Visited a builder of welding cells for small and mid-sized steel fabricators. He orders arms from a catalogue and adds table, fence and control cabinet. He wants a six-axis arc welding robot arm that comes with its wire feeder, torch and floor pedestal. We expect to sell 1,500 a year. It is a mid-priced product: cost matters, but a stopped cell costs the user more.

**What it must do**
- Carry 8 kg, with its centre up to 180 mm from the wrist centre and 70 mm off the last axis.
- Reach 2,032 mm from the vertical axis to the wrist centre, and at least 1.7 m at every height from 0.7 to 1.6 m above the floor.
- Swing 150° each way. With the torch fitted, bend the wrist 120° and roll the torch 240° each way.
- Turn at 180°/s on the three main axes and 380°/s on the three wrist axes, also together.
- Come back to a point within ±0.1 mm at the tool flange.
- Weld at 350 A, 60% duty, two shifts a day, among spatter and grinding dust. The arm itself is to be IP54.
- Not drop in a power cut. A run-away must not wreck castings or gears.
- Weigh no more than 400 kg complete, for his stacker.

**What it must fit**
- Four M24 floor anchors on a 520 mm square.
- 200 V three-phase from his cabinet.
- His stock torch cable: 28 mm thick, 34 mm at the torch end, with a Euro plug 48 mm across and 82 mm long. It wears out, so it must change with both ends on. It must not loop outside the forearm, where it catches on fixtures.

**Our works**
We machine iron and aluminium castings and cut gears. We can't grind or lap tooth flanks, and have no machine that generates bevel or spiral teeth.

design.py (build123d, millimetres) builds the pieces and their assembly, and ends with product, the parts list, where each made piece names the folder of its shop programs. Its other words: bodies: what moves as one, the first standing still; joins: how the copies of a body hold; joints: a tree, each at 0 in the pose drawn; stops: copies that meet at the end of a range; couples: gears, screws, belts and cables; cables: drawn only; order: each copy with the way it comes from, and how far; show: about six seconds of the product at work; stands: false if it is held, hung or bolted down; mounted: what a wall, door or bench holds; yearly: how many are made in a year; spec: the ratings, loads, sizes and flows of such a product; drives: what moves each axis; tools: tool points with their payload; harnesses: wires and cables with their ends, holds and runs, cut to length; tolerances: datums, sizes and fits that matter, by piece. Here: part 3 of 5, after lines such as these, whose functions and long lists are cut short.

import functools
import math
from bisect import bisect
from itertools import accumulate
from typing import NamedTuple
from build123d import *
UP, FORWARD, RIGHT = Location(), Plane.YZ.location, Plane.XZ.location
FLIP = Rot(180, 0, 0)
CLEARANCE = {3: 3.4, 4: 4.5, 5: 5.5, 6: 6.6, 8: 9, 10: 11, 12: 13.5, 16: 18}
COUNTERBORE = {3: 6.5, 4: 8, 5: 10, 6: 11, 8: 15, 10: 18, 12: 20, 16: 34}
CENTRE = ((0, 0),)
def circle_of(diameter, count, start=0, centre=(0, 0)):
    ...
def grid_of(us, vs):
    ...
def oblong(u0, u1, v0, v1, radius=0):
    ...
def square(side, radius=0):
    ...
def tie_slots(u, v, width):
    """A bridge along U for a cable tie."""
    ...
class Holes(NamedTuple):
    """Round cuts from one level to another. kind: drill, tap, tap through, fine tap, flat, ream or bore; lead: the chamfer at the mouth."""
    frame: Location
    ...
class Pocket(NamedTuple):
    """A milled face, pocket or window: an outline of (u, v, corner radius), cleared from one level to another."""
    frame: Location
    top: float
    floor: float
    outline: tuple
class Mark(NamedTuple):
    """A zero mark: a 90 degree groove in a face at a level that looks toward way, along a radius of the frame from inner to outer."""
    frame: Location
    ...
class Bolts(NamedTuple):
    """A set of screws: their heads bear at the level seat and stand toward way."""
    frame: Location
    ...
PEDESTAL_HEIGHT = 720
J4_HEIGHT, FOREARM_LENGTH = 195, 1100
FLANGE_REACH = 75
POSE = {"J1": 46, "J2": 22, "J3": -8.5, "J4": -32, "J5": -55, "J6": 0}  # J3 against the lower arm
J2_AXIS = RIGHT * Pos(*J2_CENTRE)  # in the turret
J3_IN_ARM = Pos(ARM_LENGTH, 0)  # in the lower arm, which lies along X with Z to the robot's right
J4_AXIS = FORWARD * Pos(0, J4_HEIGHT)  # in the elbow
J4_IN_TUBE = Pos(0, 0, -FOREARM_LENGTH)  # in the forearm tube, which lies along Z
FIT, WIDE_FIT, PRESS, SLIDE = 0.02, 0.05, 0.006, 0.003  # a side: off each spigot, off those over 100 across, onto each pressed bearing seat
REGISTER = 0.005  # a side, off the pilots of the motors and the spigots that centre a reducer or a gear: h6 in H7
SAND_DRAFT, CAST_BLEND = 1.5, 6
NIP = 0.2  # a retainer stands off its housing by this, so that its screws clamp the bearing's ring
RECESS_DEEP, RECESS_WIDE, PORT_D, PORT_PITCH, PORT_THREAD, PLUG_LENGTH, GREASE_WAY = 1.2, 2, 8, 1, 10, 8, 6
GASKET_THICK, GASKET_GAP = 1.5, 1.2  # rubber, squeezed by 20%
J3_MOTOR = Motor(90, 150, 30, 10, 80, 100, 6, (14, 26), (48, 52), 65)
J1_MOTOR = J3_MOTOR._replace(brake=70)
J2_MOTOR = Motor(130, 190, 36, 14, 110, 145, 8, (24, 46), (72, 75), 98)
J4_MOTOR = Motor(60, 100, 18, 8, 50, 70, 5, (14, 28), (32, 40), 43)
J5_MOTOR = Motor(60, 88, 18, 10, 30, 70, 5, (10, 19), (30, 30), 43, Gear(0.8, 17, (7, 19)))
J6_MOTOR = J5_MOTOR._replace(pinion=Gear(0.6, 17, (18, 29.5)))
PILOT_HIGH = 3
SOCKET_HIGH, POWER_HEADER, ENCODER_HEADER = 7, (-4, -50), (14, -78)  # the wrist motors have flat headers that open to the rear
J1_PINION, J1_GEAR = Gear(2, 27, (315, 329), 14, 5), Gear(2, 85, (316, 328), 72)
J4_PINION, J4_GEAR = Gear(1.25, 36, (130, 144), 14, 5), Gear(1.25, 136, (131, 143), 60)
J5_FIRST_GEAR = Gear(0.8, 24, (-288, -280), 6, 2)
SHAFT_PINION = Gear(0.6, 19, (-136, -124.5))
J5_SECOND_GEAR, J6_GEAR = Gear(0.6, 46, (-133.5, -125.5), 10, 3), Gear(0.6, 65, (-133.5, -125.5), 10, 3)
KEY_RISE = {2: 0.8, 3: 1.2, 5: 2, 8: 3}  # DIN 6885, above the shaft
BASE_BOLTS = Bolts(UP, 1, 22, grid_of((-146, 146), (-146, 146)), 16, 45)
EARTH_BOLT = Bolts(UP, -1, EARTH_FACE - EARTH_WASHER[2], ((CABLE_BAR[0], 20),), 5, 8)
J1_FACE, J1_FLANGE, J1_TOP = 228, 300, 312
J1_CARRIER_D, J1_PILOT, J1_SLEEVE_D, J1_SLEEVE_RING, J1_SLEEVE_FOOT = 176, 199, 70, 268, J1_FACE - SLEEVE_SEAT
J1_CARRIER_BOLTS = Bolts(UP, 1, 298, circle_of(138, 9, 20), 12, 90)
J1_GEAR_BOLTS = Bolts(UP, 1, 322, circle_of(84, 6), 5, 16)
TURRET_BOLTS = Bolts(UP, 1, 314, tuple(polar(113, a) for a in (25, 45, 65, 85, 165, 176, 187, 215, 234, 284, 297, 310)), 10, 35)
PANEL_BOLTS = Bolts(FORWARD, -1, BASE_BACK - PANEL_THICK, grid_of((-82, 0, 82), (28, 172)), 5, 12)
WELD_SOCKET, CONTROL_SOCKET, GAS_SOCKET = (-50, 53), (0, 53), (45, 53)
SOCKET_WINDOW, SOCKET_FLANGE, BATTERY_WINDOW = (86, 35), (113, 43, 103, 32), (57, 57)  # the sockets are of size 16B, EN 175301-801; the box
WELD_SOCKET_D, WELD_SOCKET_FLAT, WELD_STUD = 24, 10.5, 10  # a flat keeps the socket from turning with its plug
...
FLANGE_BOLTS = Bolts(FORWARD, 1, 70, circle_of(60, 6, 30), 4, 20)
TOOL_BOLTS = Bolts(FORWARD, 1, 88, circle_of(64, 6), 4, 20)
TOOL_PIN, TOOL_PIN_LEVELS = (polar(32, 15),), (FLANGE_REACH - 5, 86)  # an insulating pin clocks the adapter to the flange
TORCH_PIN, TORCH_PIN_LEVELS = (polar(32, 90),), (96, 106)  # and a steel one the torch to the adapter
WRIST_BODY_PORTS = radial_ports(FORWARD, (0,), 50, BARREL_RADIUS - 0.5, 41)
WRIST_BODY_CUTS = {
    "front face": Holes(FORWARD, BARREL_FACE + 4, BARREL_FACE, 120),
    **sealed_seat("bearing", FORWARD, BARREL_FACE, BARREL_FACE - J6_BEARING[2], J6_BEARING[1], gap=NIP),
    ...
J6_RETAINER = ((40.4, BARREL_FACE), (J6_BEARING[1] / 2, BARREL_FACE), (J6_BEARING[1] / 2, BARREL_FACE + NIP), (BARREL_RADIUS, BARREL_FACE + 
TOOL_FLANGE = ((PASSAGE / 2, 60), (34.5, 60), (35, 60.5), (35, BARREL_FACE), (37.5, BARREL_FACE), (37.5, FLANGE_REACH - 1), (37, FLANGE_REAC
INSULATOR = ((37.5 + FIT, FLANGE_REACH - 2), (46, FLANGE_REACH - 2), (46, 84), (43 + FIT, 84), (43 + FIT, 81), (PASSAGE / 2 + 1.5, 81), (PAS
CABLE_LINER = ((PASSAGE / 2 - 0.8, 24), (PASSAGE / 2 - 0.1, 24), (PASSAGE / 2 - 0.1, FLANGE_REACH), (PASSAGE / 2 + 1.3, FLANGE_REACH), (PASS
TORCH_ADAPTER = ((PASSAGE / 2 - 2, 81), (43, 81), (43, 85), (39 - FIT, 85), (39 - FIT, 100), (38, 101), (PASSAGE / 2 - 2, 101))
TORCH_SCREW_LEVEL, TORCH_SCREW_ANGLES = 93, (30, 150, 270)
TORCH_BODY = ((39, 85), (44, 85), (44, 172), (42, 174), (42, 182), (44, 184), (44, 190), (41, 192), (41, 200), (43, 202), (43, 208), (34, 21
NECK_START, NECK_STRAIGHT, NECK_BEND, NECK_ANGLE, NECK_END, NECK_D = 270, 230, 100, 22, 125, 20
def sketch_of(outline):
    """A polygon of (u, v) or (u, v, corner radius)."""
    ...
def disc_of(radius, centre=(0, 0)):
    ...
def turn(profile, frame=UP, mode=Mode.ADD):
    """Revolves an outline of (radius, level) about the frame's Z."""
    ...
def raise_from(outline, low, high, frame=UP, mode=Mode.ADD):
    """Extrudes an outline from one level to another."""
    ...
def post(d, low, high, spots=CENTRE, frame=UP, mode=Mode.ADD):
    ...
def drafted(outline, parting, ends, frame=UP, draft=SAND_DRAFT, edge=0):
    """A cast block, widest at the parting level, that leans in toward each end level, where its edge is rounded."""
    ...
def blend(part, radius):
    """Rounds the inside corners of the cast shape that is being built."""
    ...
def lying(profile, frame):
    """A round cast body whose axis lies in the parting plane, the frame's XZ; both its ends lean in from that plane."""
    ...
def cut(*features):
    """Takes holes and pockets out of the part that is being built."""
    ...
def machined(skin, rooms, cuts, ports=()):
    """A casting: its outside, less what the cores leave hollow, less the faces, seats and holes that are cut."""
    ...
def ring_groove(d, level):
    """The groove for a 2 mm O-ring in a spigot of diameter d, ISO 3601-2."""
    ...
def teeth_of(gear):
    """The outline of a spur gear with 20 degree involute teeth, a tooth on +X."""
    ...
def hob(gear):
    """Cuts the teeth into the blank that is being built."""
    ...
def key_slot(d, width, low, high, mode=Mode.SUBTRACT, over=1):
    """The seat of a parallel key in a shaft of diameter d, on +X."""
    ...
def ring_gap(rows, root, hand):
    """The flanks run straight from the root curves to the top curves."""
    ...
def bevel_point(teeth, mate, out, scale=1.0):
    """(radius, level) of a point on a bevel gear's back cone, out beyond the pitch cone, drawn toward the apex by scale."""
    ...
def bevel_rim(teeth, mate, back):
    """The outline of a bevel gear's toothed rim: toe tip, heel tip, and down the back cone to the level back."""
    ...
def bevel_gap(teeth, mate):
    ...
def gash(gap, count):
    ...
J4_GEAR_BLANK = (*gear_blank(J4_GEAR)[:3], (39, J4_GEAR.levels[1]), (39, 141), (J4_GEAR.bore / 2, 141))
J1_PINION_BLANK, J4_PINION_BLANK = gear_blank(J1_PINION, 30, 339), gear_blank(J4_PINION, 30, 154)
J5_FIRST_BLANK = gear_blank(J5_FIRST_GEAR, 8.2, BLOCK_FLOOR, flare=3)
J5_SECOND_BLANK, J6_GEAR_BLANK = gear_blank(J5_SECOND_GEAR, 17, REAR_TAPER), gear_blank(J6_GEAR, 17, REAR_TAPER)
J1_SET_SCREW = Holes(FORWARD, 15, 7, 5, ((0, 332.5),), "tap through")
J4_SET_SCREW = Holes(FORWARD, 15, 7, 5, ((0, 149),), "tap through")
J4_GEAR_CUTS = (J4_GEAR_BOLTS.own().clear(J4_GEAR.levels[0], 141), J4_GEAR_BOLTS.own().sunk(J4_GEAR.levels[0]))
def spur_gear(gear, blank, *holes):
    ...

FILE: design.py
# ---- Elbow ----
@functools.cache
def elbow_skin():
    with BuildPart() as skin:
        add(lying(J4_BARREL, J4_AXIS * Rot(0, 0, 90)))
        add(drafted(WEDGE, 0, [WEDGE_FACE], RIGHT, edge=5))
        add(drafted(J4_MOTOR_BLOCK, 0, [-143], RIGHT, edge=5))
        blend(skin.part, CAST_BLEND)
        add(drafted(disc_of(J3_BARREL), 0, [J3_FLANGE + 3, J3_MOTOR_FACE - 3], RIGHT))
        raise_from(((J4_MOTOR_FACE + 3, 78), (J4_MOTOR_FACE + 1.5, 150), (250, 150), (250, 78)), J4_HEIGHT - 80, J4_HEIGHT + 80, mode=Mode.SUBTRACT)
        add(drafted(oblong(-52, 52, 50, FEEDER_PAD + 4, 4), 0, [WEDGE_FACE], RIGHT, edge=3))
        add(drafted(J3_LUG, WEDGE_FACE - 6, [J3_STOP_LEVELS[0] + 3], J3_STOP_FRAME, edge=2))
        for spot in EQUIPMENT_SPOTS:
            add(drafted(disc_of(EQUIPMENT_BOSS / 2, spot), WEDGE_FACE - 6, [EQUIPMENT_FACE + 2], RIGHT))
        add(drafted(oblong(146, 209, 265, BOX_PAD + 4, 4), 0, [32, -32], RIGHT, edge=3))
    return skin.part


@functools.cache
def elbow_rooms():
    with BuildPart() as j4:
        turn(J4_BARREL_ROOM, J4_AXIS)
    with BuildPart() as j3:
        turn(((0, J3_FLANGE + 5, 0), (60, J3_FLANGE + 5, 0), (60, J3_ROOM_FLOOR, 6), (37, J3_ROOM_FLOOR, 0), (37, -8, 0), (0, -8, 0)), RIGHT)
    with BuildPart() as pocket:
        raise_from(WEDGE_ROOM, 44, -1, RIGHT)
    return [j4.part, j3.part, pocket.part]


def make_elbow_housing():
    return machined(elbow_skin(), elbow_rooms(), ELBOW_CUTS, ELBOW_PORTS)


def make_j3_stop():
    with BuildPart() as stop:
        raise_from(J3_STOP, *J3_STOP_LEVELS)
        with Locations(*[Pos(u, v, J3_STOP_BOLTS.seat) for u, v in J3_STOP_BOLTS.spots]):
            CounterSinkHole(CLEARANCE[J3_STOP_BOLTS.size] / 2, J3_STOP_SINK / 2, counter_sink_angle=90)
    return stop.part


def make_j4_gear():
    return spur_gear(J4_GEAR, J4_GEAR_BLANK, *J4_GEAR_CUTS)


def make_j4_pinion():
    return spur_gear(J4_PINION, J4_PINION_BLANK, J4_SET_SCREW)


def make_j4_cable_sleeve():
    with BuildPart() as sleeve:
        turn(J4_SLEEVE)
        ring_groove(J4_SLEEVE_D, J4_SLEEVE_RING)
    return sleeve.part


J4_COVER_CUTS = (J4_COVER_BOLTS.own().clear(103, J4_REAR), J4_COVER_BOLTS.own().sunk(103), GUIDE_BOLTS.own().tapped(GUIDE_FLANGE))


def make_j4_cover():
    with BuildPart() as cover:
        turn(J4_COVER)
        ring_groove(J4_ROOM_D, J4_COVER_RING)
        cut(*J4_COVER_CUTS, *J4_PORTS[0].cuts())
    return cover.part


GUIDE_CUTS = {"screw holes": GUIDE_BOLTS.own().clear(GUIDE_ENDS[0], GUIDE_FLANGE),
              **{f"{name}, {side}": Holes(UP, mouth, sum(GUIDE_ENDS) / 2 + past, d, ((0, height),), kind, 0.6)
                 for name, (height, d), kind in (("harness way", HARNESS_WAY, "flat"), ("torch cable bore", TORCH_WAY, "bore")) for side, mouth, past in zip(("rear", "front"), GUIDE_ENDS, (2, -2))},
              "slot": Pocket(RIGHT, -47, -TORCH_WAY[0] - 4, oblong(-GUIDE_SLOT / 2, GUIDE_SLOT / 2, GUIDE_ENDS[0] - 18, GUIDE_ENDS[1] + 18, 8.5))}


def make_j4_cable_guide():
    with BuildPart() as guide:
        turn(J4_GUIDE)
        cut(*GUIDE_CUTS.values())
    return guide.part

def make_feeder_bracket():
    outer, top = FEEDER_HALF + FEEDER_SHEET, FEEDER_FLOOR
    with BuildPart() as bracket:
        raise_from(((-outer, FEEDER_CHEEK, 0), (-outer, FEEDER_SEAT, FEEDER_BEND + FEEDER_SHEET), (outer, FEEDER_SEAT, FEEDER_BEND + FEEDER_SHEET), (outer, FEEDER_CHEEK, 0),
                    (FEEDER_HALF, FEEDER_CHEEK, 0), (FEEDER_HALF, top, FEEDER_BEND), (-FEEDER_HALF, top, FEEDER_BEND), (-FEEDER_HALF, FEEDER_CHEEK, 0)), FEEDER_BRACKET_REAR, FEEDER_TONGUE[0][0], FORWARD)
        raise_from(FEEDER_TONGUE, FEEDER_SEAT, top)
        raise_from(FEEDER_TAIL, FEEDER_SEAT, top)
        cut(Holes(UP, top, FEEDER_SEAT, FEEDER_HOLE, FEEDER_BRACKET_BOLTS.spots), *[Pocket(UP, top, FEEDER_SEAT, slot) for slot in tie_slots(*FEEDER_TIE, 6)])
        with BuildSketch(Plane.XZ):
            with Locations(*FEEDER_SLOTS):
                SlotCenterToCenter(FEEDER_SLOT, CLEARANCE[6])  # the feeder slides back off the torch cable's plug, and takes the slack out of the cable
        extrude(amount=outer, both=True, mode=Mode.SUBTRACT)
    return bracket.part


INSULATOR_HOLES = Holes(UP, FEEDER_SEAT, FEEDER_PAD - 0.3, FEEDER_HOLE, FEEDER_BRACKET_BOLTS.spots)


def make_feeder_insulator():
    with BuildPart() as plate:
        raise_from(FEEDER_INSULATOR, FEEDER_PAD, FEEDER_SEAT)
        cut(INSULATOR_HOLES)
    return plate.part


def make_box_plate():
    with BuildPart() as plate:
        raise_from(BOX_PLATE, BOX_PAD, BOX_FLOOR)
        post(BOX_PLATE_HOLE, BOX_PAD, BOX_FLOOR, BOX_BOLTS.spots, mode=Mode.SUBTRACT)
    return plate.part


# ---- Forearm ----
@functools.cache
def tube_skin():
    return lying(TUBE, UP)


@functools.cache
def tube_rooms():
    with BuildPart() as room:
        turn(TUBE_ROOM)
    return [room.part]


def make_forearm_tube():
    with BuildPart() as tube:
        add(machined(tube_skin(), tube_rooms(), TUBE_CUTS))
        turn(oblong(TUBE_NOSE, COLLAR_RADIUS + 5, TUBE_REAR, COLLAR_FACE), mode=Mode.SUBTRACT)
    return tube.part


@functools.cache
def rear_case_skin():
    with BuildPart() as skin:
        add(drafted(CASE_PLAN, 0, [CASE_HALF + 1, -CASE_HALF - 1]))
        raise_from(CASE_SECTION, -450, -130, FORWARD, Mode.INTERSECT)
        add(lying(CASE_SLEEVE, FORWARD))
    return skin.part


@functools.cache
def rear_case_rooms():
    with BuildPart() as sleeve:
        raise_from(((-25, -32, 6), (-25, 32, 6), (-6, 49, 14), (22, 47, 24), (56, 0, 44), (22, -47, 24), (-6, -49, 14)), CASE_BOLTS.seat + 3, -262, FORWARD)
        post(56, TUBE_FRONT - 10, CASE_BOLTS.seat + 4, frame=FORWARD)
    with BuildPart() as bay:
        raise_from(oblong(CASE_BOLTS.seat + 2, CASE_WALL_BACK - 3, -BAY_HALF + 1, BAY_HALF - 1, 9), BAY_FLOOR, 125, RIGHT)
    return [sleeve.part, bay.part]


def make_rear_wrist_case():
    rear = machined(rear_case_skin(), rear_case_rooms(), {**REAR_CASE_CUTS, "side threads": CASE_SIDE_HOLES})
    with BuildPart() as case:
        add(rear)
        turn(oblong(CASE_SPIGOT / 2 - FIT, 70, TUBE_FRONT - 8, TUBE_FRONT), FORWARD, Mode.SUBTRACT)
    return case.part


def cover_shell(inset, under, front):
    """The connector cover's outside, or with an inset its inside, from a level under the seam up."""
    side, crown = CASE_HALF - inset, inset - 114
    with BuildPart() as shell:
        raise_from(((-30, -side - 1, 0), (-30, side + 1, 0), (crown + 8, side - 1.6, 9 - inset), (crown, 20, 40), (crown, -20, 40), (crown + 8, 1.6 - side, 9 - inset)), -450, -110, SEAM.inverse() * FORWARD)
        raise_from((*[(x + inset, y) for x, y in COVER_REAR], (front, -120), (front + 14, -40)), -70, 70, SEAM.inverse(), Mode.INTERSECT)
        raise_from(oblong(-400, 100, -100, 100), under, 100, mode=Mode.INTERSECT)
    return shell.part


@functools.cache
def connector_cover_skin():
    return cover_shell(0, -2, COVER_FRONT + 1)


@functools.cache
def connector_cover_rooms():
    with BuildPart() as room:
        add(cover_shell(COVER_WALL, -3, COVER_FRONT + 4))
        for u, v in COVER_BOLTS.spots:
            raise_from(oblong(u - 11, u + 11, *sorted((0.85 * v, 1.3 * v)), 5), -4, 70, mode=Mode.SUBTRACT)
    return [room.part]


def make_connector_cover():
    return machined(connector_cover_skin(), connector_cover_rooms(), COVER_CUTS)


def make_cover_gasket():
    with BuildPart() as gasket:
        raise_from(GASKET, 0, GASKET_THICK)
        cut(COVER_BOLTS.own().clear(GASKET_THICK, 0))
    return gasket.part


def make_j5_gear_block():
    with BuildPart() as block:
        raise_from(BLOCK, J5_MOTOR_FACE, BOSS_FRONT, FORWARD)
        cut(*BLOCK_CUTS.values())
    return block.part


def make_j5_drive_shaft():
    with BuildPart() as shaft:
        turn(LONG_SHAFT)
        hob(SHAFT_PINION)
        key_slot(J5_FIRST_GEAR.bore, *SHAFT_KEY)
    return shaft.part


def make_j5_first_gear():
    return spur_gear(J5_FIRST_GEAR, J5_FIRST_BLANK)


def make_j5_second_gear():
    return spur_gear(J5_SECOND_GEAR, J5_SECOND_BLANK)


def make_j6_gear():
    return spur_gear(J6_GEAR, J6_GEAR_BLANK)


@functools.cache
def front_case_skin():
    with BuildPart() as skin:
        add(drafted(FRONT_PLAN, FRONT_PARTING, [HUB_INNER, 116], RIGHT, edge=3))
        add(drafted(oblong(CASE_JOINT - 3.5, CASE_JOINT + 13, -CASE_HALF, CASE_HALF), FRONT_PARTING, [24], RIGHT))
        add(drafted(oblong(CASE_JOINT, GEAR_ROOM_FLOOR + 12, -28, 41, 4), FRONT_PARTING - 10, [LOCK_BOSS], RIGHT, edge=2))
        raise_from([(y, z * 1.01, r) for y, z, r in CASE_SECTION], -150, 0, FORWARD, Mode.INTERSECT)
        raise_from(((-58, -120), (-50, -HUB_OUTER - 1), (0, -HUB_OUTER - 1), (0, -120)), -70, 70, mode=Mode.SUBTRACT)
        add(drafted(disc_of(HUB_RADIUS), FRONT_PARTING, [HUB_INNER - 2, HUB_OUTER + 2], RIGHT))
    return skin.part


@functools.cache
def front_case_rooms():
    with BuildPart() as room:
        turn(((0, HUB_INNER - 3), (34, HUB_INNER - 3), (33, RING_ROOM_FLOOR + 2), (44, RING_ROOM_FLOOR + 2), (45.5, HUB_OUTER + 4), (0, HUB_OUTER + 4)), RIGHT)
    return [room.part]


def make_front_wrist_case():
    return machined(front_case_skin(), front_case_rooms(), {**FRONT_CASE_CUTS, **LOCK_SCREW_CUTS}, WRIST_PORTS)


GEAR_COVER_CUTS = (GEAR_COVER_BOLTS.own().clear(HUB_OUTER + 7, HUB_OUTER), GEAR_COVER_BOLTS.own().sunk(HUB_OUTER + 7))


def make_gear_cover():
    with BuildPart() as cover:
        turn(GEAR_COVER)
        cut(*GEAR_COVER_CUTS)
    return cover.part


def pinion_outline(worm):
    """A hypoid pinion's shaft: M10 x 1 end, gear seat, sliding seat and needle track (h6), pressed seat, shank, neck and head."""
    seat, bearing, gear_back, neck = J6_GEAR.bore / 2, PINION_BEARING[0] / 2, J6_GEAR.levels[0], worm[0] - NECK_LENGTH
    return ((0, -139.5), (seat - 0.6, -139.5), (seat, -138.9), (seat, gear_back + 0.5), (seat - 0.7, gear_back + 0.5), (seat - 0.7, gear_back + 2.1), (seat, gear_back + 2.1), (seat, REAR_TAPER),
            (bearing - 0.2, REAR_TAPER), (bearing - SLIDE, REAR_TAPER + 0.5), (bearing - SLIDE, SPACER_FRONT - 0.5), (bearing + PRESS, SPACER_FRONT - 0.5), (bearing + PRESS, PINION_SHOULDER), (SHANK_RADIUS, PINION_SHOULDER),
            (SHANK_RADIUS, neck - (SHANK_RADIUS - NECK_RADIUS) / math.tan(math.radians(NECK_SLOPE))), (NECK_RADIUS, neck, NECK_BLEND), (NECK_RADIUS, worm[0]), (WORM_TIP, worm[0]), (WORM_TIP, worm[1]), (0, worm[1]))


def hypoid_pinion(worm, left):
    pitch, root = WORM_LEAD / WORM_STARTS, WORM_GROOVE / 2
    top = root + (WORM_TIP + 0.3 - WORM_ROOT) * math.tan(math.radians(WORM_FLANK))
    groove = RIGHT * sketch_of(((WORM_ROOT, -root), (WORM_TIP + 0.3, -top), (WORM_TIP + 0.3, top), (WORM_ROOT, root)))
    one_turn = Solid.sweep(groove, Wire([Edge.make_helix(WORM_LEAD, WORM_LEAD, WORM_TIP, lefthand=left)]), is_frenet=True)
    with BuildPart() as pinion:
        post(2 * WORM_TIP, *worm)
        for k in range(math.floor((worm[0] - WORM_LEAD) / pitch), math.ceil(worm[1] / pitch)):
            add(Pos(0, 0, (k + 0.5) * pitch) * one_turn, mode=Mode.SUBTRACT)
        turn((*pinion_outline(worm)[:-3], (0, worm[0])))
        key_slot(J6_GEAR.bore, *PINION_KEY)
    return pinion.part


def make_j5_hypoid_pinion():
    return hypoid_pinion(J5_WORM, left=True)


def make_j6_hypoid_pinion():
    return hypoid_pinion(J6_WORM, left=False)


def make_pinion_spacer():
    with BuildPart() as spacer:
        turn(PINION_SPACER)
    return spacer.part


def make_pinion_lock_ring():
    with BuildPart() as ring:
        turn(LOCK_RING)
        cut(LOCK_RING_HOLES)
    return ring.part


def make_j5_ring_shim():
    return make_ring(*RING_SHIM)


def make_bevel_shim():
    return make_ring(*BEVEL_SHIM)


def make_bevel_spacer():  # ground to the length that preloads the pair when the nut clamps the J6 ring and both inner rings through it
    with BuildPart() as spacer:
        turn(BEVEL_SPACER)
    return spacer.part


J5_RING_CUTS = (PLATE_BOLTS.own().tapped(RING_FACE), Holes(UP, RING_FACE, RING_FACE + PIN[1] / 2, PIN[0] - 0.01, PLATE_PIN, "ream"))


def make_j5_hypoid_ring():
    with BuildPart() as ring:
        turn(J5_RING)
        gash(ring_gap(J5_GAP, J5_ROOT, 1), J5_RING_TEETH)
        cut(*J5_RING_CUTS)
    return ring.part


def hexagon(across_flats):
    return circle_of(across_flats / math.cos(math.radians(30)), 6)


def make_j6_hypoid_ring():
    with BuildPart() as ring:
        turn(J6_RING)
        gash(ring_gap(J6_GAP, J6_ROOT, -1), J6_RING_TEETH)
        raise_from(hexagon(SHAFT_HEX), J6_HUB, J6_HUB_TOP, mode=Mode.SUBTRACT)
    return ring.part


def make_j5_retainer():
    with BuildPart() as retainer:
        turn(J5_RETAINER)
        with Locations(*[Pos(u, v, J5_RETAINER_BOLTS.seat) * FLIP for u, v in J5_RETAINER_BOLTS.spots]):
            CounterSinkHole(CLEARANCE[4] / 2, COUNTERSINK / 2, depth=6, counter_sink_angle=90)
    return retainer.part


# ---- Wrist body and flange ----
PLATE_CUTS = (PLATE_BOLTS.own().clear(PLATE_BOLTS.seat, HUB_INNER), CUP_BOLTS.own().tapped(PLATE_FACE, PLATE_TOP), Holes(UP, PLATE_BOLTS.seat, HUB_INNER, PIN[0] + 0.02, PLATE_PIN, "ream"),
              Mark(UP, PLATE_FACE, -1, 90, 54, CUP_RADIUS + 1))


def make_wrist_plate():
    with BuildPart() as plate:
        turn(WRIST_PLATE)
        cut(*PLATE_CUTS)
    return plate.part


@functools.cache
def wrist_body_skin():
    with BuildPart() as skin:
        add(lying(((0, CUP_TOP - 1, 0), (CUP_RADIUS, CUP_TOP - 1, 4), (CUP_RADIUS, PLATE_FACE + 4, 0), (0, PLATE_FACE + 4, 0)), RIGHT))
        add(lying(((0, BARREL_BACK - 1, 0), (40, BARREL_BACK - 1, 4), (BARREL_RADIUS, 44, 8), (BARREL_RADIUS, BARREL_FACE + 4, 0), (0, BARREL_FACE + 4, 0)), FORWARD))
    return skin.part


@functools.cache
def wrist_body_rooms():
    with BuildPart() as room:
        turn(((0, BARREL_BACK - 2), (25, BARREL_BACK - 2), (25, 35), (39, 35), (39, BARREL_FACE + 5), (0, BARREL_FACE + 5)), FORWARD)
        post(CUP_ROOM_D - 4, 32, PLATE_FACE + 6, frame=RIGHT)
    return [room.part]


def make_wrist_body():
    return machined(wrist_body_skin(), wrist_body_rooms(), WRIST_BODY_CUTS, WRIST_BODY_PORTS)


DRIVER_RIM, DRIVEN_RIM = bevel_rim(BEVEL_DRIVER, BEVEL_DRIVEN, BEVEL_BACK), bevel_rim(BEVEL_DRIVEN, BEVEL_DRIVER, 48)
BEVEL_SHAFT = ((0, DRIVER_RIM[0][1]), *DRIVER_RIM, (BEVEL_BEARING[0] / 2, BEVEL_BACK), (BEVEL_BEARING[0] / 2, J6_HEX_FOOT - 1), (9.3, J6_HEX_FOOT - 0.3), (9.3, J6_HUB_TOP - 2), (7.8, J6_HUB_TOP - 0.5),
               (5.2, J6_HUB_TOP - 0.5), (5.2, J6_HUB_TOP + 1.1), (6, J6_HUB_TOP + 1.1), (6, 100.4), (5.4, 101), (0, 101))
FLANGE_BEVEL = ((PASSAGE / 2, 29), (26.2, 29), (26.5, 29.8), (26.5, DRIVEN_RIM[0][1]), *DRIVEN_RIM[:2], (37.5, bevel_point(BEVEL_DRIVEN, BEVEL_DRIVER, (37.5 - 38.5) / math.cos(math.atan2(BEVEL_DRIVEN, BEVEL_DRIVER)))[1]),
                (37.5, BARREL_FACE - J6_BEARING[2]), (35, BARREL_FACE - J6_BEARING[2]), (35, 59.5 - NIP), (34.5, 60 - NIP), (PASSAGE / 2, 60 - NIP))


def make_bevel_gear_shaft():
    with BuildPart() as shaft:
        turn(BEVEL_SHAFT)
        gash(bevel_gap(BEVEL_DRIVER, BEVEL_DRIVEN), BEVEL_DRIVER)
        raise_from((disc_of(11) - sketch_of(hexagon(SHAFT_HEX + HEX_TIGHT))).face(), J6_HEX_FOOT - 0.3, J6_HUB_TOP, mode=Mode.SUBTRACT)
    return shaft.part


def make_flange_bevel_gear():
    with BuildPart() as gear:
        turn(FLANGE_BEVEL)
        gash(bevel_gap(BEVEL_DRIVEN, BEVEL_DRIVER), BEVEL_DRIVEN)
        cut(FLANGE_BOLTS.own().tapped(FLANGE_BEVEL[-1][1]))
    return gear.part


J6_RETAINER_CUTS = (J6_RETAINER_BOLTS.own().clear(71, BARREL_FACE), J6_RETAINER_BOLTS.own().sunk(71), Mark(UP, 71, 1, 0, 43.5, BARREL_RADIUS))
TOOL_FLANGE_CUTS = (FLANGE_BOLTS.own().clear(FLANGE_REACH, 60), FLANGE_BOLTS.own().sunk(FLANGE_REACH), TOOL_BOLTS.own().tapped(FLANGE_REACH), Holes(UP, FLANGE_REACH, TOOL_PIN_LEVELS[0], 3.98, TOOL_PIN, "ream"),
                    Mark(UP, FLANGE_REACH, 1, 0, 36, 38))
INSULATOR_CUTS = (Holes(UP, 81, FLANGE_REACH, 6.2, TOOL_BOLTS.spots, "drill"), Holes(UP, 81, FLANGE_REACH, 4.1, TOOL_PIN, "drill"))
ADAPTER_CUTS = (Holes(UP, 101, 81, 6.2, TOOL_BOLTS.spots, "drill"), Holes(UP, 101, TOOL_BOLTS.seat - 1.5, 10, TOOL_BOLTS.spots, "flat"),
                Holes(UP, 101, 81, 4.02, TOOL_PIN, "ream"), Holes(UP, 101, TORCH_PIN_LEVELS[0], 3.99, TORCH_PIN, "ream"))
TORCH_BOLTS = [Bolts(Rot(0, 0, a) * FORWARD, 1, 44, ((0, TORCH_SCREW_LEVEL),), 5, 12, "ISO7380") for a in TORCH_SCREW_ANGLES]
ADAPTER_THREADS = [bolts.tapped(39, 22) for bolts in TORCH_BOLTS]


def make_j6_retainer():
    with BuildPart() as retainer:
        turn(J6_RETAINER)
        cut(*J6_RETAINER_CUTS)
    return retainer.part


def make_tool_flange():
    with BuildPart() as flange:
        turn(TOOL_FLANGE)
        cut(*TOOL_FLANGE_CUTS)
    return flange.part


def make_cable_liner():  # the torch cable slides on it
    with BuildPart() as liner:
        turn(CABLE_LINER)
    return liner.part


def make_insulating_spacer():
    with BuildPart() as spacer:
        turn(INSULATOR)
        cut(*INSULATOR_CUTS)
    return spacer.part


def make_torch_adapter():
    with BuildPart() as adapter:
        turn(TORCH_ADAPTER)
        cut(*ADAPTER_CUTS, *ADAPTER_THREADS)
    return adapter.part


# ---- Bought units ----
def motor_case(motor):
    half, back = motor.side / 2, motor.cap - motor.length
    relief = motor.circle / 2 - COUNTERBORE[motor.screw] / 2 - 0.5
    corner = relief * math.sqrt(2) - half
    with BuildPart() as case:
        raise_from(square(motor.side, motor.side / 12), -motor.flange, 0)
        raise_from([(s * u, s * v, 3) for s in (1, -1) for u, v in ((half, -corner), (half, corner), (corner, half), (-corner, half))], back, -motor.flange)
        turn(oblong(0.36 * motor.pilot, motor.pilot / 2 - REGISTER, 0, PILOT_HIGH))
        post(motor.shaft[0] + 0.2, back, PILOT_HIGH, mode=Mode.SUBTRACT)
        post(motor.rotor[0] + 1, -motor.flange - motor.rotor[1] - 4, -motor.flange - 2, mode=Mode.SUBTRACT)
        post(motor.brake, back, back + brake_length(motor), mode=Mode.SUBTRACT)
        post(CLEARANCE[motor.screw], -motor.flange, 0, circle_of(motor.circle, 4, 45), mode=Mode.SUBTRACT)
        if motor.pinion:
            header(POWER_HEADER, half - 1, 12)
        else:
            post(socket_d(motor), half - 1, half + SOCKET_HIGH, ((0, power_level(motor)),), FORWARD)
    return case.part


def brake_length(motor):
    return motor.length - motor.cap - motor.flange - motor.rotor[1] - 10


def socket_d(motor):
    return 24 if motor.side > 60 else 16


def header(mouth, foot, length):
    side, level = mouth
    raise_from(oblong(foot, J5_MOTOR.side / 2 + SOCKET_HIGH + 1, side - 6, side + 6, 1), level, level + length)


def power_level(motor):
    return motor.cap - motor.length + socket_d(motor) / 2 + 6


def encoder_level(motor):
    return motor.cap / 2 - motor.length


def shaft_thread(motor):
    """The tapped centre hole in the end of a motor's shaft, DIN 332 D."""
    d, reach = motor.shaft
    return Holes(UP, reach, reach - (13 if d < 20 else 19), 5 if d < 20 else 8)

def motor_rotor(motor):
    d, reach = motor.shaft
    with BuildPart() as rotor:
        post(d, 4 - motor.length + motor.cap / 2, motor.pinion.levels[0] if motor.pinion else reach)
        post(motor.rotor[0], -motor.flange - motor.rotor[1] - 3, -motor.flange - 3)
        if motor.pinion:
            raise_from(teeth_of(motor.pinion), *motor.pinion.levels)
        else:
            key_slot(d, {14: 5, 24: 8}[d], 6, reach - 2, Mode.ADD, over=0)
            cut(shaft_thread(motor))
    return rotor.part


def motor_brake(motor):
    back = motor.cap - motor.length
    with BuildPart() as brake:
        turn(oblong(motor.shaft[0] / 2 + 0.5, motor.brake / 2, back, back + brake_length(motor)))
    return brake.part


def motor_encoder(motor):
    back = motor.cap - motor.length
    with BuildPart() as cap:
        add(drafted(square(round(0.72 * motor.side) + 6, motor.side / 6), back, [-motor.length], draft=3, edge=3))
        post(motor.shaft[0] + 1, back, encoder_level(motor), mode=Mode.SUBTRACT)
        if motor.pinion:
            header(ENCODER_HEADER, 0.3 * motor.side, back - ENCODER_HEADER[1])
        else:
            post(socket_d(motor) * 0.7, 0.3 * motor.side, motor.side / 2 + SOCKET_HIGH, ((0, encoder_level(motor)),), FORWARD)
    return cap.part


def reducer_part(profile, groove=None, holes=()):
    with BuildPart() as part:
        turn(profile)
        if groove:
            ring_groove(*groove)
        cut(*holes)
    return part.part


J1_CASE_THREADS, J1_INPUT_THREADS = TURRET_BOLTS.tapped(J1_FLANGE, 278), J1_GEAR_BOLTS.tapped(318)
J2_CARRIER_THREADS = J2_CARRIER_BOLTS.tapped(HUB_FACE)
J3_CASE_THREADS = J3_CASE_BOLTS.own().tapped(J3_FLANGE, 92)
J4_INPUT_THREADS = J4_GEAR_BOLTS.own().tapped(141)
O_RINGS = {"J1": (J1_PILOT, 306), "J2": (J2_PILOT, 60), "J3": (J3_PILOT, 64), "J4": (J4_PILOT, 220), "J4 cover": (J4_ROOM_D, J4_COVER_RING),
           "J1 sleeve": (J1_SLEEVE_D, J1_SLEEVE_RING), "J4 sleeve": (J4_SLEEVE_D, J4_SLEEVE_RING)}


def make_j1_reducer_case():
    pilot = J1_PILOT / 2 - REGISTER
    return reducer_part(((88.2, 238), (102, 238), (102, 278), (125, 278), (125, J1_FLANGE), (pilot, J1_FLANGE), (pilot, J1_TOP), (80.2, J1_TOP), (80.2, 302), (88.2, 302)), O_RINGS["J1"], [J1_CASE_THREADS])


def make_j1_reducer_carrier():
    outer = J1_CARRIER_D / 2 - WIDE_FIT
    return reducer_part(((35.2, J1_FACE), (outer, J1_FACE), (outer, 301.8), (80, 301.8), (80, J1_TOP), (47.1, J1_TOP), (47.1, 296.1), (52.1, 296.1), (52.1, 283.9), (47.1, 283.9), (47.1, 279.8), (35.2, 279.8)), None,
                        [J1_CARRIER_BOLTS.clear(J1_TOP, J1_FACE), J1_CARRIER_BOLTS.sunk(J1_TOP), Holes(UP, J1_FACE, 285, GREASE_WAY, J1_OUTLET)])


def make_j1_reducer_input():
    return reducer_part(((37, 280), (47, 280), (47, 284), (52.07, 284), (52.07, 296), (47 - REGISTER, 296), (47 - REGISTER, 318), (37, 318)), None, [J1_INPUT_THREADS])


def make_j2_reducer_case():
    pilot = J2_PILOT / 2 - REGISTER
    return reducer_part(((64.2, 36), (pilot, 36), (pilot, J2_FLANGE), (94.5, J2_FLANGE), (94.5, 90), (79, 90), (79, 103), (70.2, 103), (70.2, 50), (64.2, 50)), O_RINGS["J2"], [J2_CASE_BOLTS.own().clear(90, J2_FLANGE)])


def make_j2_reducer_carrier():
    outer = J2_CARRIER_D / 2 - WIDE_FIT
    return reducer_part(((20.2, 30), (64, 30), (64, 50.2), (outer, 50.2), (outer, HUB_FACE), (0, HUB_FACE), (0, 100), (20.2, 100)), None, [J2_CARRIER_THREADS, Holes(UP, HUB_FACE, 100, GREASE_WAY)])


def input_gear(motor, face, d, bolt):
    """A reducer's input gear: a keyed sleeve that a bolt draws onto the motor's shaft."""
    width, end, bore, shoulder = {14: 5, 24: 8}[motor.shaft[0]], bolt.seat, motor.shaft[0] / 2 + REGISTER, face + motor.shaft[1]
    with BuildPart() as sleeve:
        turn(((bore, face + 5), (d / 2, face + 5), (d / 2, end - 30), (d / 4, end - 26), (d / 4, end), (0, end), (0, shoulder), (bore, shoulder)))
        cut(bolt.own().clear(end, shoulder))
        raise_from(oblong(0, motor.shaft[0] / 2 + KEY_RISE[width] + 0.2, -width / 2, width / 2), face, shoulder, mode=Mode.SUBTRACT)
    return sleeve.part


def make_j2_reducer_input():
    return input_gear(J2_MOTOR, J2_MOTOR_FACE, 40, J2_DRAW_BOLT)


def make_j3_reducer_case():
    pilot = J3_PILOT / 2 - REGISTER
    return reducer_part(((50.2, 48), (pilot, 48), (pilot, J3_FLANGE), (79.5, J3_FLANGE), (79.5, 92), (66, 92), (66, 103), (59.2, 103), (59.2, 96), (50.2, 96)), O_RINGS["J3"], [J3_CASE_THREADS])


def make_j3_reducer_carrier():
    outer = J3_CARRIER_D / 2 - WIDE_FIT
    with BuildPart() as carrier:
        turn(((13.2, 45), (50, 45), (50, 96.2), (outer, 96.2), (outer, HUB_FACE), (0, HUB_FACE), (0, 100), (13.2, 100)))
        cut(J3_CARRIER_BOLTS.own().clear(45, HUB_FACE), J3_CARRIER_BOLTS.own().sunk(45), Holes(UP, HUB_FACE, 100, GREASE_WAY))
        with BuildSketch(Plane.XY.offset(HUB_FACE)):
            with Locations(J3_DOWEL_AT):
                SlotCenterToCenter(2 * J3_DOWEL_FLOAT, J3_DOWEL[0] + 0.02)
        extrude(amount=J3_DOWEL_FOOT - 0.5 - HUB_FACE, mode=Mode.SUBTRACT)
    return carrier.part


def make_j3_reducer_input():
    return input_gear(J3_MOTOR, J3_MOTOR_FACE, 26, J3_DRAW_BOLT)


def make_j4_reducer_case():
    pilot = J4_PILOT / 2 - REGISTER
    return reducer_part(((54.2, 176), (pilot, 176), (pilot, J4_FLANGE), (76, J4_FLANGE), (76, 238), (62, 238), (62, 241), (54.2, 241)), O_RINGS["J4"],
                        [J4_CASE_BOLTS.own().clear(238, J4_FLANGE), Holes(Rot(0, 0, 45) * FORWARD, pilot, 53, GREASE_WAY, ((0, J4_OUTLET_LEVEL),))])


def make_j4_reducer_carrier():
    outer = J4_CARRIER_D / 2 - WIDE_FIT
    return reducer_part(((39.1, 176), (outer, 176), (outer, J4_FACE), (29.1, J4_FACE), (29.1, 225.1), (42.1, 225.1), (42.1, 209.9), (39.1, 209.9)), None, [J4_CARRIER_BOLTS.own().clear(176, J4_FACE), J4_CARRIER_BOLTS.own().sunk(176)])


def make_j4_reducer_input():
    return reducer_part(((30.5, 141), (39 - REGISTER, 141), (39 - REGISTER, 210), (42.07, 210), (42.07, 225), (30.5, 225)), None, [J4_INPUT_THREADS])


@functools.cache
def make_ring(bore, outside, width):
    """A seal, bush, shim, washer or needle bearing, standing on z = 0."""
    with BuildPart() as ring:
        turn(oblong(bore / 2, outside / 2, 0, width))
    return ring.part


def bearing_rings(bore, outside, width, inner=None):
    """The inner ring, and the outer ring with its balls or rollers."""
    inner = inner or bore + 0.4 * (outside - bore)
    return make_ring(bore, inner, width), make_ring(inner + 0.06, outside, width)


def tapered_rings(bore, outside, width, small, big):
    """The cone, with its big end up, and the cup with the rollers."""
    with BuildPart() as cone:
        turn(((bore / 2, 0), (small / 2, 0), (big / 2, width), (bore / 2, width)))
    with BuildPart() as cup:
        turn(((small / 2 + 0.01, 0), (outside / 2, 0), (outside / 2, width), (big / 2 + 0.01, width)))
    return cone.part, cup.part


def make_o_ring(spigot):
    with BuildPart() as ring:
        Torus((spigot - 3) / 2 + 1, 1)
    return ring.part


def make_face_ring(bore):
    """A 1.5 mm O-ring."""
    with BuildPart() as ring:
        Torus(bore / 2 + 0.75, 0.75)
    return ring.part


@functools.cache
def make_screw(standard, d, length):
    key = {3: 2.5, 4: 3, 5: 4, 6: 5, 8: 6, 10: 8, 12: 10, 16: 14}[d] - (standard != "ISO4762") * (d - 3) / 2
    head = {3: 5.5, 4: 7, 5: 8.5, 6: 10, 8: 13, 10: 16, 12: 18, 16: 24}[d] / 2
    top = {"ISO4762": ((d / 2, 0), (head, 0), (head, 0.9 * d), (0.9 * head, d), (0, d)),
           "ISO7380": ((d / 2, 0), (0.95 * d, 0), (0.86 * d, 0.22 * d), (0.38 * d, 0.55 * d), (0, 0.55 * d)),
           "ISO10642": ((d / 2, -0.62 * d), (1.12 * d, 0), (0, 0)),
           "ISO4026": ((d / 2, 0), (0, 0))}[standard]
    with BuildPart() as screw:
        turn(((0, -length), (d / 2 - 0.4, -length), (d / 2, 0.4 - length), *top))
        raise_from(hexagon(key - 0.5 * (standard == "ISO4026")), top[-1][1] - 0.45 * d, top[-1][1], mode=Mode.SUBTRACT)
    return screw.part


def make_nut(d, across_flats, high):
    with BuildPart() as nut:
        raise_from(hexagon(across_flats), 0, high)
        post(d, 0, high, mode=Mode.SUBTRACT)
    return nut.part


@functools.cache
def make_dowel(d, length):
    with BuildPart() as dowel:
        turn(((0, 0), (0.4 * d, 0), (d / 2, 0.1 * d), (d / 2, length - 0.1 * d), (0.4 * d, length), (0, length)))
    return dowel.part


PULL_THREAD = Holes(UP, 0, 6, 4)


@functools.cache
def make_pull_dowel(d, length):
    with BuildPart() as dowel:
        add(make_dowel(d, length))
        cut(PULL_THREAD)
    return dowel.part


def make_key(width, low, high):
    with BuildPart() as key:
        key_slot(0, width, 0, high - low, Mode.ADD, over=0)
    return key.part


def make_stop_pin():
    with BuildPart() as pin:
        turn(((0, -STOP_PIN_LENGTH), (STOP_PIN_D / 2, -STOP_PIN_LENGTH, 0.5), (STOP_PIN_D / 2, 0), (STOP_PIN_STUD / 2, 0), (STOP_PIN_STUD / 2, STOP_THREAD), (0, STOP_THREAD)))
        raise_from(hexagon(8), -STOP_PIN_LENGTH, 8 - STOP_PIN_LENGTH, mode=Mode.SUBTRACT)
    return pin.part


def make_hub_cap():
    with BuildPart() as cap:
        turn(((0, 170.5), (22, 170), (28, 168.5), (28, HUB_CAP_FACE), (HUB_CAP_D / 2, HUB_CAP_FACE), (HUB_CAP_D / 2, 161), (HUB_CAP_D / 2 + 0.4, 160.6), (24.4, 157), (23.4, 157), (23.4, 167.5), (0, 168.5)))
    return cap.part


@functools.cache
def make_clamp(size):
    """A cable clamp; the cable lies along X. Its two halves are drawn as one, and without the rubber wrap that grips the harness"""
    with BuildPart() as clamp:
        raise_from(oblong(-15, 15, -size.length / 2, size.length / 2, 4), 0, size.high)
        post(size.bore, -15, 15, ((0, size.high / 2),), FORWARD, Mode.SUBTRACT)
        post(CLEARANCE[6], 0, size.high, size.holes(*CENTRE), mode=Mode.SUBTRACT)
        post(COUNTERBORE[6], CLAMP_SEAT, size.high, size.holes(*CENTRE), mode=Mode.SUBTRACT)
    return clamp.part


def make_cable_bush():
    with BuildPart() as bush:
        turn(((BUSH_BORE / 2, -8), (BUSH_HOLE / 2 - 0.3, -8), (BUSH_HOLE / 2 + 0.5, -6.6), (BUSH_HOLE / 2, -6.6), (BUSH_HOLE / 2, 0), (12, 0), (12, 3), (BUSH_BORE / 2, 3)))
    return bush.part


@functools.cache
def make_grease_plug():
    with BuildPart() as plug:
        post(PORT_D, -PLUG_LENGTH, 0)
        raise_from(hexagon(4), -4, 0, mode=Mode.SUBTRACT)
    return plug.part


def make_cover_strip():
    with BuildPart() as strip:
        add(cover_shell(0.3, GASKET_THICK, COVER_FRONT + 8))
        add(cover_shell(COVER_WALL, -3, COVER_FRONT + 10), mode=Mode.SUBTRACT)
        raise_from(square(400), COVER_FRONT, COVER_FRONT + STRIP_THICK, SEAM.inverse() * FORWARD, Mode.INTERSECT)
    return strip.part


def panel_unit(flange, window, out, inside):
    """A socket housing or battery box on the connector panel, with the panel's outer face at z = 0."""
    with BuildPart() as unit:
        raise_from(oblong(-flange[0] / 2, flange[0] / 2, -flange[1] / 2, flange[1] / 2, 4), -4, 0)
        raise_from(oblong(-window[0] / 2 - 3, window[0] / 2 + 3, -window[1] / 2 - 1, window[1] / 2 + 1, 4), -out, -4)
        raise_from(oblong(0.5 - window[0] / 2, window[0] / 2 - 0.5, 0.5 - window[1] / 2, window[1] / 2 - 0.5, 3), 0, inside)
        raise_from(oblong(2 - window[0] / 2, window[0] / 2 - 2, 2 - window[1] / 2, window[1] / 2 - 2, 3), -out, 10 - out if out > 20 else 1 - out, mode=Mode.SUBTRACT)
        post(CLEARANCE[4], -4, 0, grid_of(*[(-p / 2, p / 2) for p in flange[2:]]), mode=Mode.SUBTRACT)
    return unit.part


def make_panel_socket():
    return panel_unit(SOCKET_FLANGE, SOCKET_WINDOW, 28, 16)


def make_battery_box():
    return panel_unit((64, 78, 40, 68), BATTERY_WINDOW, 14, 52)


WELD_THREAD, WELD_LUG, WELD_PLUG_LENGTH, WELD_LOCK = Holes(UP, 18, 2, WELD_STUD), 3, 60, 8
LUG_BARREL, LUG_LENGTH = (-22, 0), 38
WELD_BOLT = Bolts(UP, 1, WELD_THREAD.top + WELD_LUG, CENTRE, WELD_STUD, 16)


def make_round_socket(d):
    with BuildPart() as socket:
        turn(((d / 4, -20), (d / 2 + 2, -20), (d / 2 + 2, -3), (d / 2 + 5, -3), (d / 2 + 5, 0), (d / 2, 0), (d / 2, 18), (0, 18), (0, -8), (d / 4, -8)))
    return socket.part


def make_welding_socket():
    with BuildPart() as socket:
        add(make_round_socket(WELD_SOCKET_D))
        raise_from(oblong(-20, 20, WELD_SOCKET_FLAT, 20), 0, 18, mode=Mode.SUBTRACT)
        cut(WELD_THREAD)
    return socket.part


def make_welding_lug():
    with BuildPart() as lug:
        raise_from(oblong(LUG_BARREL[0], 12, -12, 12, 6), 0, WELD_LUG)
        post(16.5, 0, LUG_LENGTH, (LUG_BARREL,))
        post(WELD_STUD + 0.5, 0, WELD_LUG, mode=Mode.SUBTRACT)
    return lug.part


def make_welding_plug():
    """Its pin locks in the socket with a quarter turn; its rubber handle covers the screwed ferrule and grips the lead."""
    with BuildPart() as plug:
        turn(((0, 0), (6.5, 0), (6.5, -12), (0, -12)))
        raise_from(oblong(6, 8.5, -1.5, 1.5), -WELD_LOCK, -WELD_LOCK - 3)
        turn(((0, 0, 0), (17, 0, 2), (17, 34, 8), (12, WELD_PLUG_LENGTH, 1), (0, WELD_PLUG_LENGTH, 0)))
    return plug.part


def make_feeder_case():
    (rear, floor, _), _, (front, top, _), _ = FEEDER
    with BuildPart() as case:
        raise_from(FEEDER, -FEEDER_HALF, FEEDER_HALF, RIGHT)
        chamfer(case.faces().filter_by(Axis.Y).edges(), 3)
        raise_from(oblong(rear + 3, front - 3, floor + 3, top - 3, 6), 3 - FEEDER_HALF, FEEDER_HALF - 3, RIGHT, Mode.SUBTRACT)
        door = [sketch_of(oblong(rear + inset, front - inset, floor + inset, top - inset, 4)) for inset in (FEEDER_SEAM, FEEDER_SEAM + 1.5)]
        for way in (1, -1):
            raise_from((door[0] - door[1]).face(), way * (FEEDER_HALF - 1), way * FEEDER_HALF, RIGHT, Mode.SUBTRACT)
            post(14, way * (FEEDER_HALF - 3), way * (FEEDER_HALF - 12), FEEDER_SCREWS, RIGHT)
        with BuildSketch(Plane.XZ):
            with Locations(*LOUVRES):
                SlotOverall(52, 6)
        extrude(amount=FEEDER_HALF, both=True, mode=Mode.SUBTRACT)
        cut(*[bolts.tapped(bolts.way * FEEDER_HALF, bolts.way * (FEEDER_HALF - 12)) for bolts in (FEEDER_BOLTS_RIGHT, FEEDER_BOLTS_LEFT)])
        post(36, front - 4, front, ((0, FEEDER_HEIGHT),), FORWARD, Mode.SUBTRACT)
        post(16, rear, rear + 4, ((0, FEEDER_HEIGHT),), FORWARD, Mode.SUBTRACT)
        for spot, d in ((FEEDER_POWER, 30), (FEEDER_CONTROL, 24), (FEEDER_GAS, 14)):
            post(d, rear - FEEDER_STUB, rear, (spot,), FORWARD)
        mouth = FORWARD * Pos(*FEEDER_POWER, rear - FEEDER_STUB)
        cut(Holes(mouth, 0, FEEDER_STUB - 1, 13.1), Holes(mouth, WELD_LOCK, WELD_LOCK + 3.5, 18), Pocket(mouth, 0, WELD_LOCK, oblong(-2, 2, -9, 0)))
    return case.part


def make_feeder_drive():
    (rear, floor, _), _, (front, _, _), _ = FEEDER
    with BuildPart() as drive:
        raise_from(oblong(-162, -22, floor + 3, 250, 6), -22, -10, RIGHT)
        post(37, -10, 8, grid_of((-117, -67), (FEEDER_HEIGHT - 19, FEEDER_HEIGHT + 19)), RIGHT)  # four feed rollers
        post(96, -70, -22, ((-92, 180),), RIGHT)  # the flat motor with its gearbox
        post(10, -10, 0, ((-92, 240),), RIGHT)
        turn(((1, -42), (12, -42), (12, -7), (23, -7), (23, front - 3), (18, front - 3), (18, front), (21, front), (21, front + 3), (EURO_THREAD / 2, front + 3), (EURO_THREAD / 2, FEEDER_OUTLET), (1, FEEDER_OUTLET)), FEEDER_AXIS)
        turn(((1, rear - 42), (10, rear - 42), (10, rear - 16), (8, rear - 16), (8, -162), (12, -162), (12, -142), (1, -142)), FEEDER_AXIS)  # conduit coupling
    return drive.part


def make_torch_plug():  # its nut, body and the tail that grips the cable are drawn as one, without the pins
    with BuildPart() as plug:
        turn(TORCH_PLUG)
    return plug.part


@functools.cache
def make_feeder_bush():
    with BuildPart() as bush:
        turn(FEEDER_BUSH)
    return bush.part


def make_box_body():
    with BuildPart() as box:
        raise_from(BOX, BOX_FLOOR, BOX_SEAM)
        raise_from([(u - math.copysign(3, u - 146), v - math.copysign(3, v - 12), 3) for u, v, _ in BOX], BOX_FLOOR + 3, BOX_SEAM, mode=Mode.SUBTRACT)
        post(12, BOX_FLOOR + 3, BOX_SEAM, BOX_LID_BOLTS.spots)
        cut(BOX_LID_BOLTS.tapped(BOX_SEAM), BOX_BOLTS.clear(BOX_FLOOR + 3, BOX_FLOOR))
        turn(((0, 40, 0), (8, 40, 2), (10, 48, 0), (10, 58, 0), (8, 58, 0), (8, 62, 0), (11, 62, 0), (11, 67, 0), (0, 67, 0)), FORWARD * Pos(*BOX_GLAND))
        post(13, GLAND_NOSE[2], BOX_GLAND[1], (GLAND_NOSE[:2],))
    return box.part


def make_box_lid():
    with BuildPart() as lid:
        raise_from(BOX, BOX_SEAM, BOX_LID)
        fillet(lid.faces().sort_by(Axis.Z)[-1].edges(), 3)
        chamfer(lid.faces().sort_by(Axis.Z)[0].edges(), 1.5)
        raise_from([(u - math.copysign(3, u - 146), v - math.copysign(3, v - 12), 3) for u, v, _ in BOX], BOX_SEAM, BOX_LID - 3, mode=Mode.SUBTRACT)
        post(12, BOX_SEAM, BOX_LID - 3, BOX_LID_BOLTS.spots)
        cut(BOX_LID_BOLTS.clear(BOX_LID, BOX_SEAM), BOX_LID_BOLTS.sunk(BOX_LID))
    return lid.part


def make_torch_body():
    with BuildPart() as torch:
        turn(TORCH_BODY)
        for bolts in TORCH_BOLTS:
            cut(bolts.clear(45, 38))
        cut(Pocket(Pos(*TORCH_PIN[0]), 101, TORCH_PIN_LEVELS[1] + 1, oblong(-2.01, 2.01, -2.5, 2.5, 2)))  # a slot, which only clocks it
    return torch.part


NECK_ELBOW = Pos(0, -NECK_BEND, NECK_START + NECK_STRAIGHT) * Rot(NECK_ANGLE, 0, 0) * Pos(0, NECK_BEND, 0)  # where the bend ends


def make_torch_neck():
    with BuildPart() as neck:
        turn(oblong(3, NECK_D / 2, NECK_START, NECK_START + NECK_STRAIGHT))
        revolve(Pos(0, 0, NECK_START + NECK_STRAIGHT) * (disc_of(NECK_D / 2) - disc_of(3)), Axis((0, -NECK_BEND, NECK_START + NECK_STRAIGHT), (1, 0, 0)), NECK_ANGLE)
        turn(((3, 0), (NECK_D / 2, 0), (NECK_D / 2, 60), (6, 64), (6, 85), (3, 85)), NECK_ELBOW)
        turn(oblong(NECK_D / 2, 17, 292, 322))  # the union nut
    return neck.part


def make_gas_nozzle():
    with BuildPart() as nozzle:
        turn(((NECK_D / 2, 40), (13, 40), (13, 92), (9.5, NECK_END - 13), (8, NECK_END - 13), (NECK_D / 2, 92)))
    return nozzle.part


def make_contact_tip():
    with BuildPart() as tip:
        turn(((0, 77), (3, 77), (3, 85), (4, 85), (4, 104), (2, NECK_END - 15), (0.6, NECK_END - 15), (0.6, NECK_END), (0, NECK_END)))
    return tip.part


@functools.cache
def make_insulating_sleeve():
    with BuildPart() as sleeve:
        turn(((2.1, -12), (3, -12), (3, -1.5), (4.5, -1.5), (4.5, 0), (2.1, 0)))
    return sleeve.part


# ---- Where things are ----
def meshing(gear, angle, at, mate, mate_at):
    """The angle at which mate stands when gear stands at angle."""
    way = math.degrees(math.atan2(mate_at[1] - at[1], mate_at[0] - at[0]))
    return way + 180 + 180 / mate.teeth - (angle - way) * gear.teeth / mate.teeth


def spun(frame, spot=(0, 0), angle=0, level=0):
    return frame * Pos(*spot, level) * Rot(0, 0, angle)


BASE = Pos(0, 0, PEDESTAL_HEIGHT)
TURRET = BASE * Rot(0, 0, POSE["J1"])
SHOULDER = TURRET * J2_AXIS
ARM = SHOULDER * Rot(0, 0, 90 - POSE["J2"])
J3 = ARM * J3_IN_ARM * Rot(0, 0, POSE["J3"] - 90)
ELBOW = J3 * RIGHT.inverse()
J4 = ELBOW * J4_AXIS
FOREARM = ELBOW * Pos(FOREARM_LENGTH, 0, J4_HEIGHT) * Rot(POSE["J4"], 0, 0)
ALONG, ACROSS = FOREARM * FORWARD, FOREARM * RIGHT
J4_OUTPUT = ALONG * J4_IN_TUBE
J5 = ACROSS * Rot(0, 0, POSE["J5"])
WRIST = J5 * RIGHT.inverse()
J6 = WRIST * FORWARD * Rot(0, 0, POSE["J6"])
PANEL_FACE = BASE * FORWARD * Pos(0, 0, PANEL_BOLTS.seat)
WELD_PLUG = ELBOW * FORWARD * Pos(*FEEDER_POWER, FEEDER[0][0] - FEEDER_STUB) * FLIP

J5_HYPOID, J6_HYPOID, BEVEL_RATIO = J5_RING_TEETH / WORM_STARTS, J6_RING_TEETH / WORM_STARTS, BEVEL_DRIVEN / BEVEL_DRIVER
BEVEL_TURN = 180 / BEVEL_DRIVER - BEVEL_RATIO * POSE["J6"]
J5_PINION_TURN, J6_PINION_TURN = 90 - J5_HYPOID * POSE["J5"], 90 - J6_HYPOID * (POSE["J5"] + BEVEL_TURN)
SHAFT_TURN = meshing(J5_SECOND_GEAR, J5_PINION_TURN, J5_PINION_AT, SHAFT_PINION, SHAFT_AT)
BEVEL = J5 * Rot(0, 0, BEVEL_TURN)
J5_PINION, J6_PINION, SHAFT = spun(ALONG, J5_PINION_AT, J5_PINION_TURN), spun(ALONG, J6_PINION_AT, J6_PINION_TURN), spun(ALONG, SHAFT_AT, SHAFT_TURN)
PINIONS = (J5_PINION, J6_PINION)
J1_PINION_PLACE = spun(TURRET, J1_MOTOR_AT, meshing(J1_GEAR, 0, (0, 0), J1_PINION, J1_MOTOR_AT))
J4_PINION_PLACE = spun(J4, J4_MOTOR_AT, meshing(J4_GEAR, 0, (0, 0), J4_PINION, J4_MOTOR_AT))

# Each motor: its sizes, the place of its flange with the sockets toward +X, and the place of its rotor.
MOTORS = {
    "J1": (J1_MOTOR, spun(TURRET, J1_MOTOR_AT, 180, TURRET_TOP) * FLIP, J1_PINION_PLACE * Pos(0, 0, TURRET_TOP) * FLIP),
    "J2": (J2_MOTOR, spun(SHOULDER, angle=180, level=J2_MOTOR_FACE), spun(SHOULDER, level=J2_MOTOR_FACE)),
    "J3": (J3_MOTOR, spun(J3, angle=90, level=J3_MOTOR_FACE), spun(J3, level=J3_MOTOR_FACE)),
    "J4": (J4_MOTOR, spun(J4, J4_MOTOR_AT, -90, J4_MOTOR_FACE) * FLIP, J4_PINION_PLACE * Pos(0, 0, J4_MOTOR_FACE) * FLIP),
    "J5": (J5_MOTOR, spun(ALONG, J5_MOTOR_AT, 180, J5_MOTOR_FACE), spun(ALONG, J5_MOTOR_AT, meshing(J5_FIRST_GEAR, SHAFT_TURN, SHAFT_AT, J5_MOTOR.pinion, J5_MOTOR_AT), J5_MOTOR_FACE)),
    "J6": (J6_MOTOR, spun(ALONG, J6_MOTOR_AT, 180, CASE_WALL_BACK), spun(ALONG, J6_MOTOR_AT, meshing(J6_GEAR, J6_PINION_TURN, J6_PINION_AT, J6_MOTOR.pinion, J6_MOTOR_AT), CASE_WALL_BACK)),
}


def set_screw(hole, length):
    """A set screw whose tip stands at the floor of that hole's thread."""
    way = 1 if hole.top > hole.floor else -1
    return Bolts(hole.frame, way, hole.floor + way * length, hole.spots, hole.d, length, "ISO4026")


# Each set of screws: the body that it rides on, and where its sets lie.
SCREWS = {
    "Foot screw": ("base", BASE, BASE_BOLTS._replace(seat=BASE_BOLTS.seat + 3)),
    "Earth screw": ("base", BASE, EARTH_BOLT),
    "Side plug, thread lock": ("base", BASE, set_screw(BASE_SIDE_HOLE._replace(floor=149), 8)),  # within the wall, clear of the leads
    "Panel screw": ("base", BASE, PANEL_BOLTS),
    "Socket screw": ("base", BASE, SOCKET_BOLTS, BATTERY_BOLTS),
    "Welding lug screw": ("base", PANEL_FACE * Pos(*WELD_SOCKET), WELD_BOLT),
    "J1 carrier screw, thread lock": ("base", BASE, J1_CARRIER_BOLTS),
    "J1 gear screw, thread lock": ("J1 centre gear", TURRET, J1_GEAR_BOLTS),
    "Turret screw": ("turret", TURRET, TURRET_BOLTS),
    "J1 stop screw": ("turret", TURRET, STOP_BOLTS),
    "J1 set screw, thread lock": ("J1 rotor", J1_PINION_PLACE, set_screw(J1_SET_SCREW._replace(floor=J1_PINION.bore / 2 + KEY_RISE[5]), 6)),
    "J1 motor screw, thread lock": ("turret", TURRET, J1_MOTOR_BOLTS),
    "J2 case screw": ("turret", TURRET, J2_CASE_BOLTS),
    "J2 motor screw, thread lock": ("turret", TURRET, J2_MOTOR_BOLTS),
    "J2 draw bolt, thread lock": ("J2 rotor", TURRET, J2_DRAW_BOLT),
    "J2 cover screw": ("turret", TURRET, J2_COVER_BOLTS),

    "Turret clamp screw": ("turret", TURRET, TURRET_CLAMP_BOLTS),
    "Shoulder screw": ("lower arm", ARM, J2_CARRIER_BOLTS),
    "J2 stop screw": ("lower arm", ARM, DOG_BOLTS),
    "Buffer screw, thread lock": ("lower arm", ARM * DOG, *BUFFER_BOLTS),
    "J3 carrier screw": ("lower arm", ARM, J3_CARRIER_BOLTS),
    "Arm clamp screw": ("lower arm", ARM, ARM_CLAMP_BOLTS),
    "J3 case screw": ("elbow", ELBOW, J3_CASE_BOLTS),
    "J3 stop screw": ("elbow", ELBOW, J3_STOP_BOLTS),
    "J3 motor screw, thread lock": ("elbow", ELBOW, J3_MOTOR_BOLTS),
    "J3 draw bolt, thread lock": ("J3 rotor", ELBOW, J3_DRAW_BOLT),
    "Elbow clamp screw": ("elbow", ELBOW, ELBOW_CLAMP_BOLTS, LEFT_CLAMP_BOLTS),
    "J4 case screw": ("elbow", ELBOW, J4_CASE_BOLTS),
    "J4 carrier screw": ("forearm", J4_OUTPUT, J4_CARRIER_BOLTS.own()),
    "J4 gear screw, thread lock": ("J4 gear", ELBOW, J4_GEAR_BOLTS),
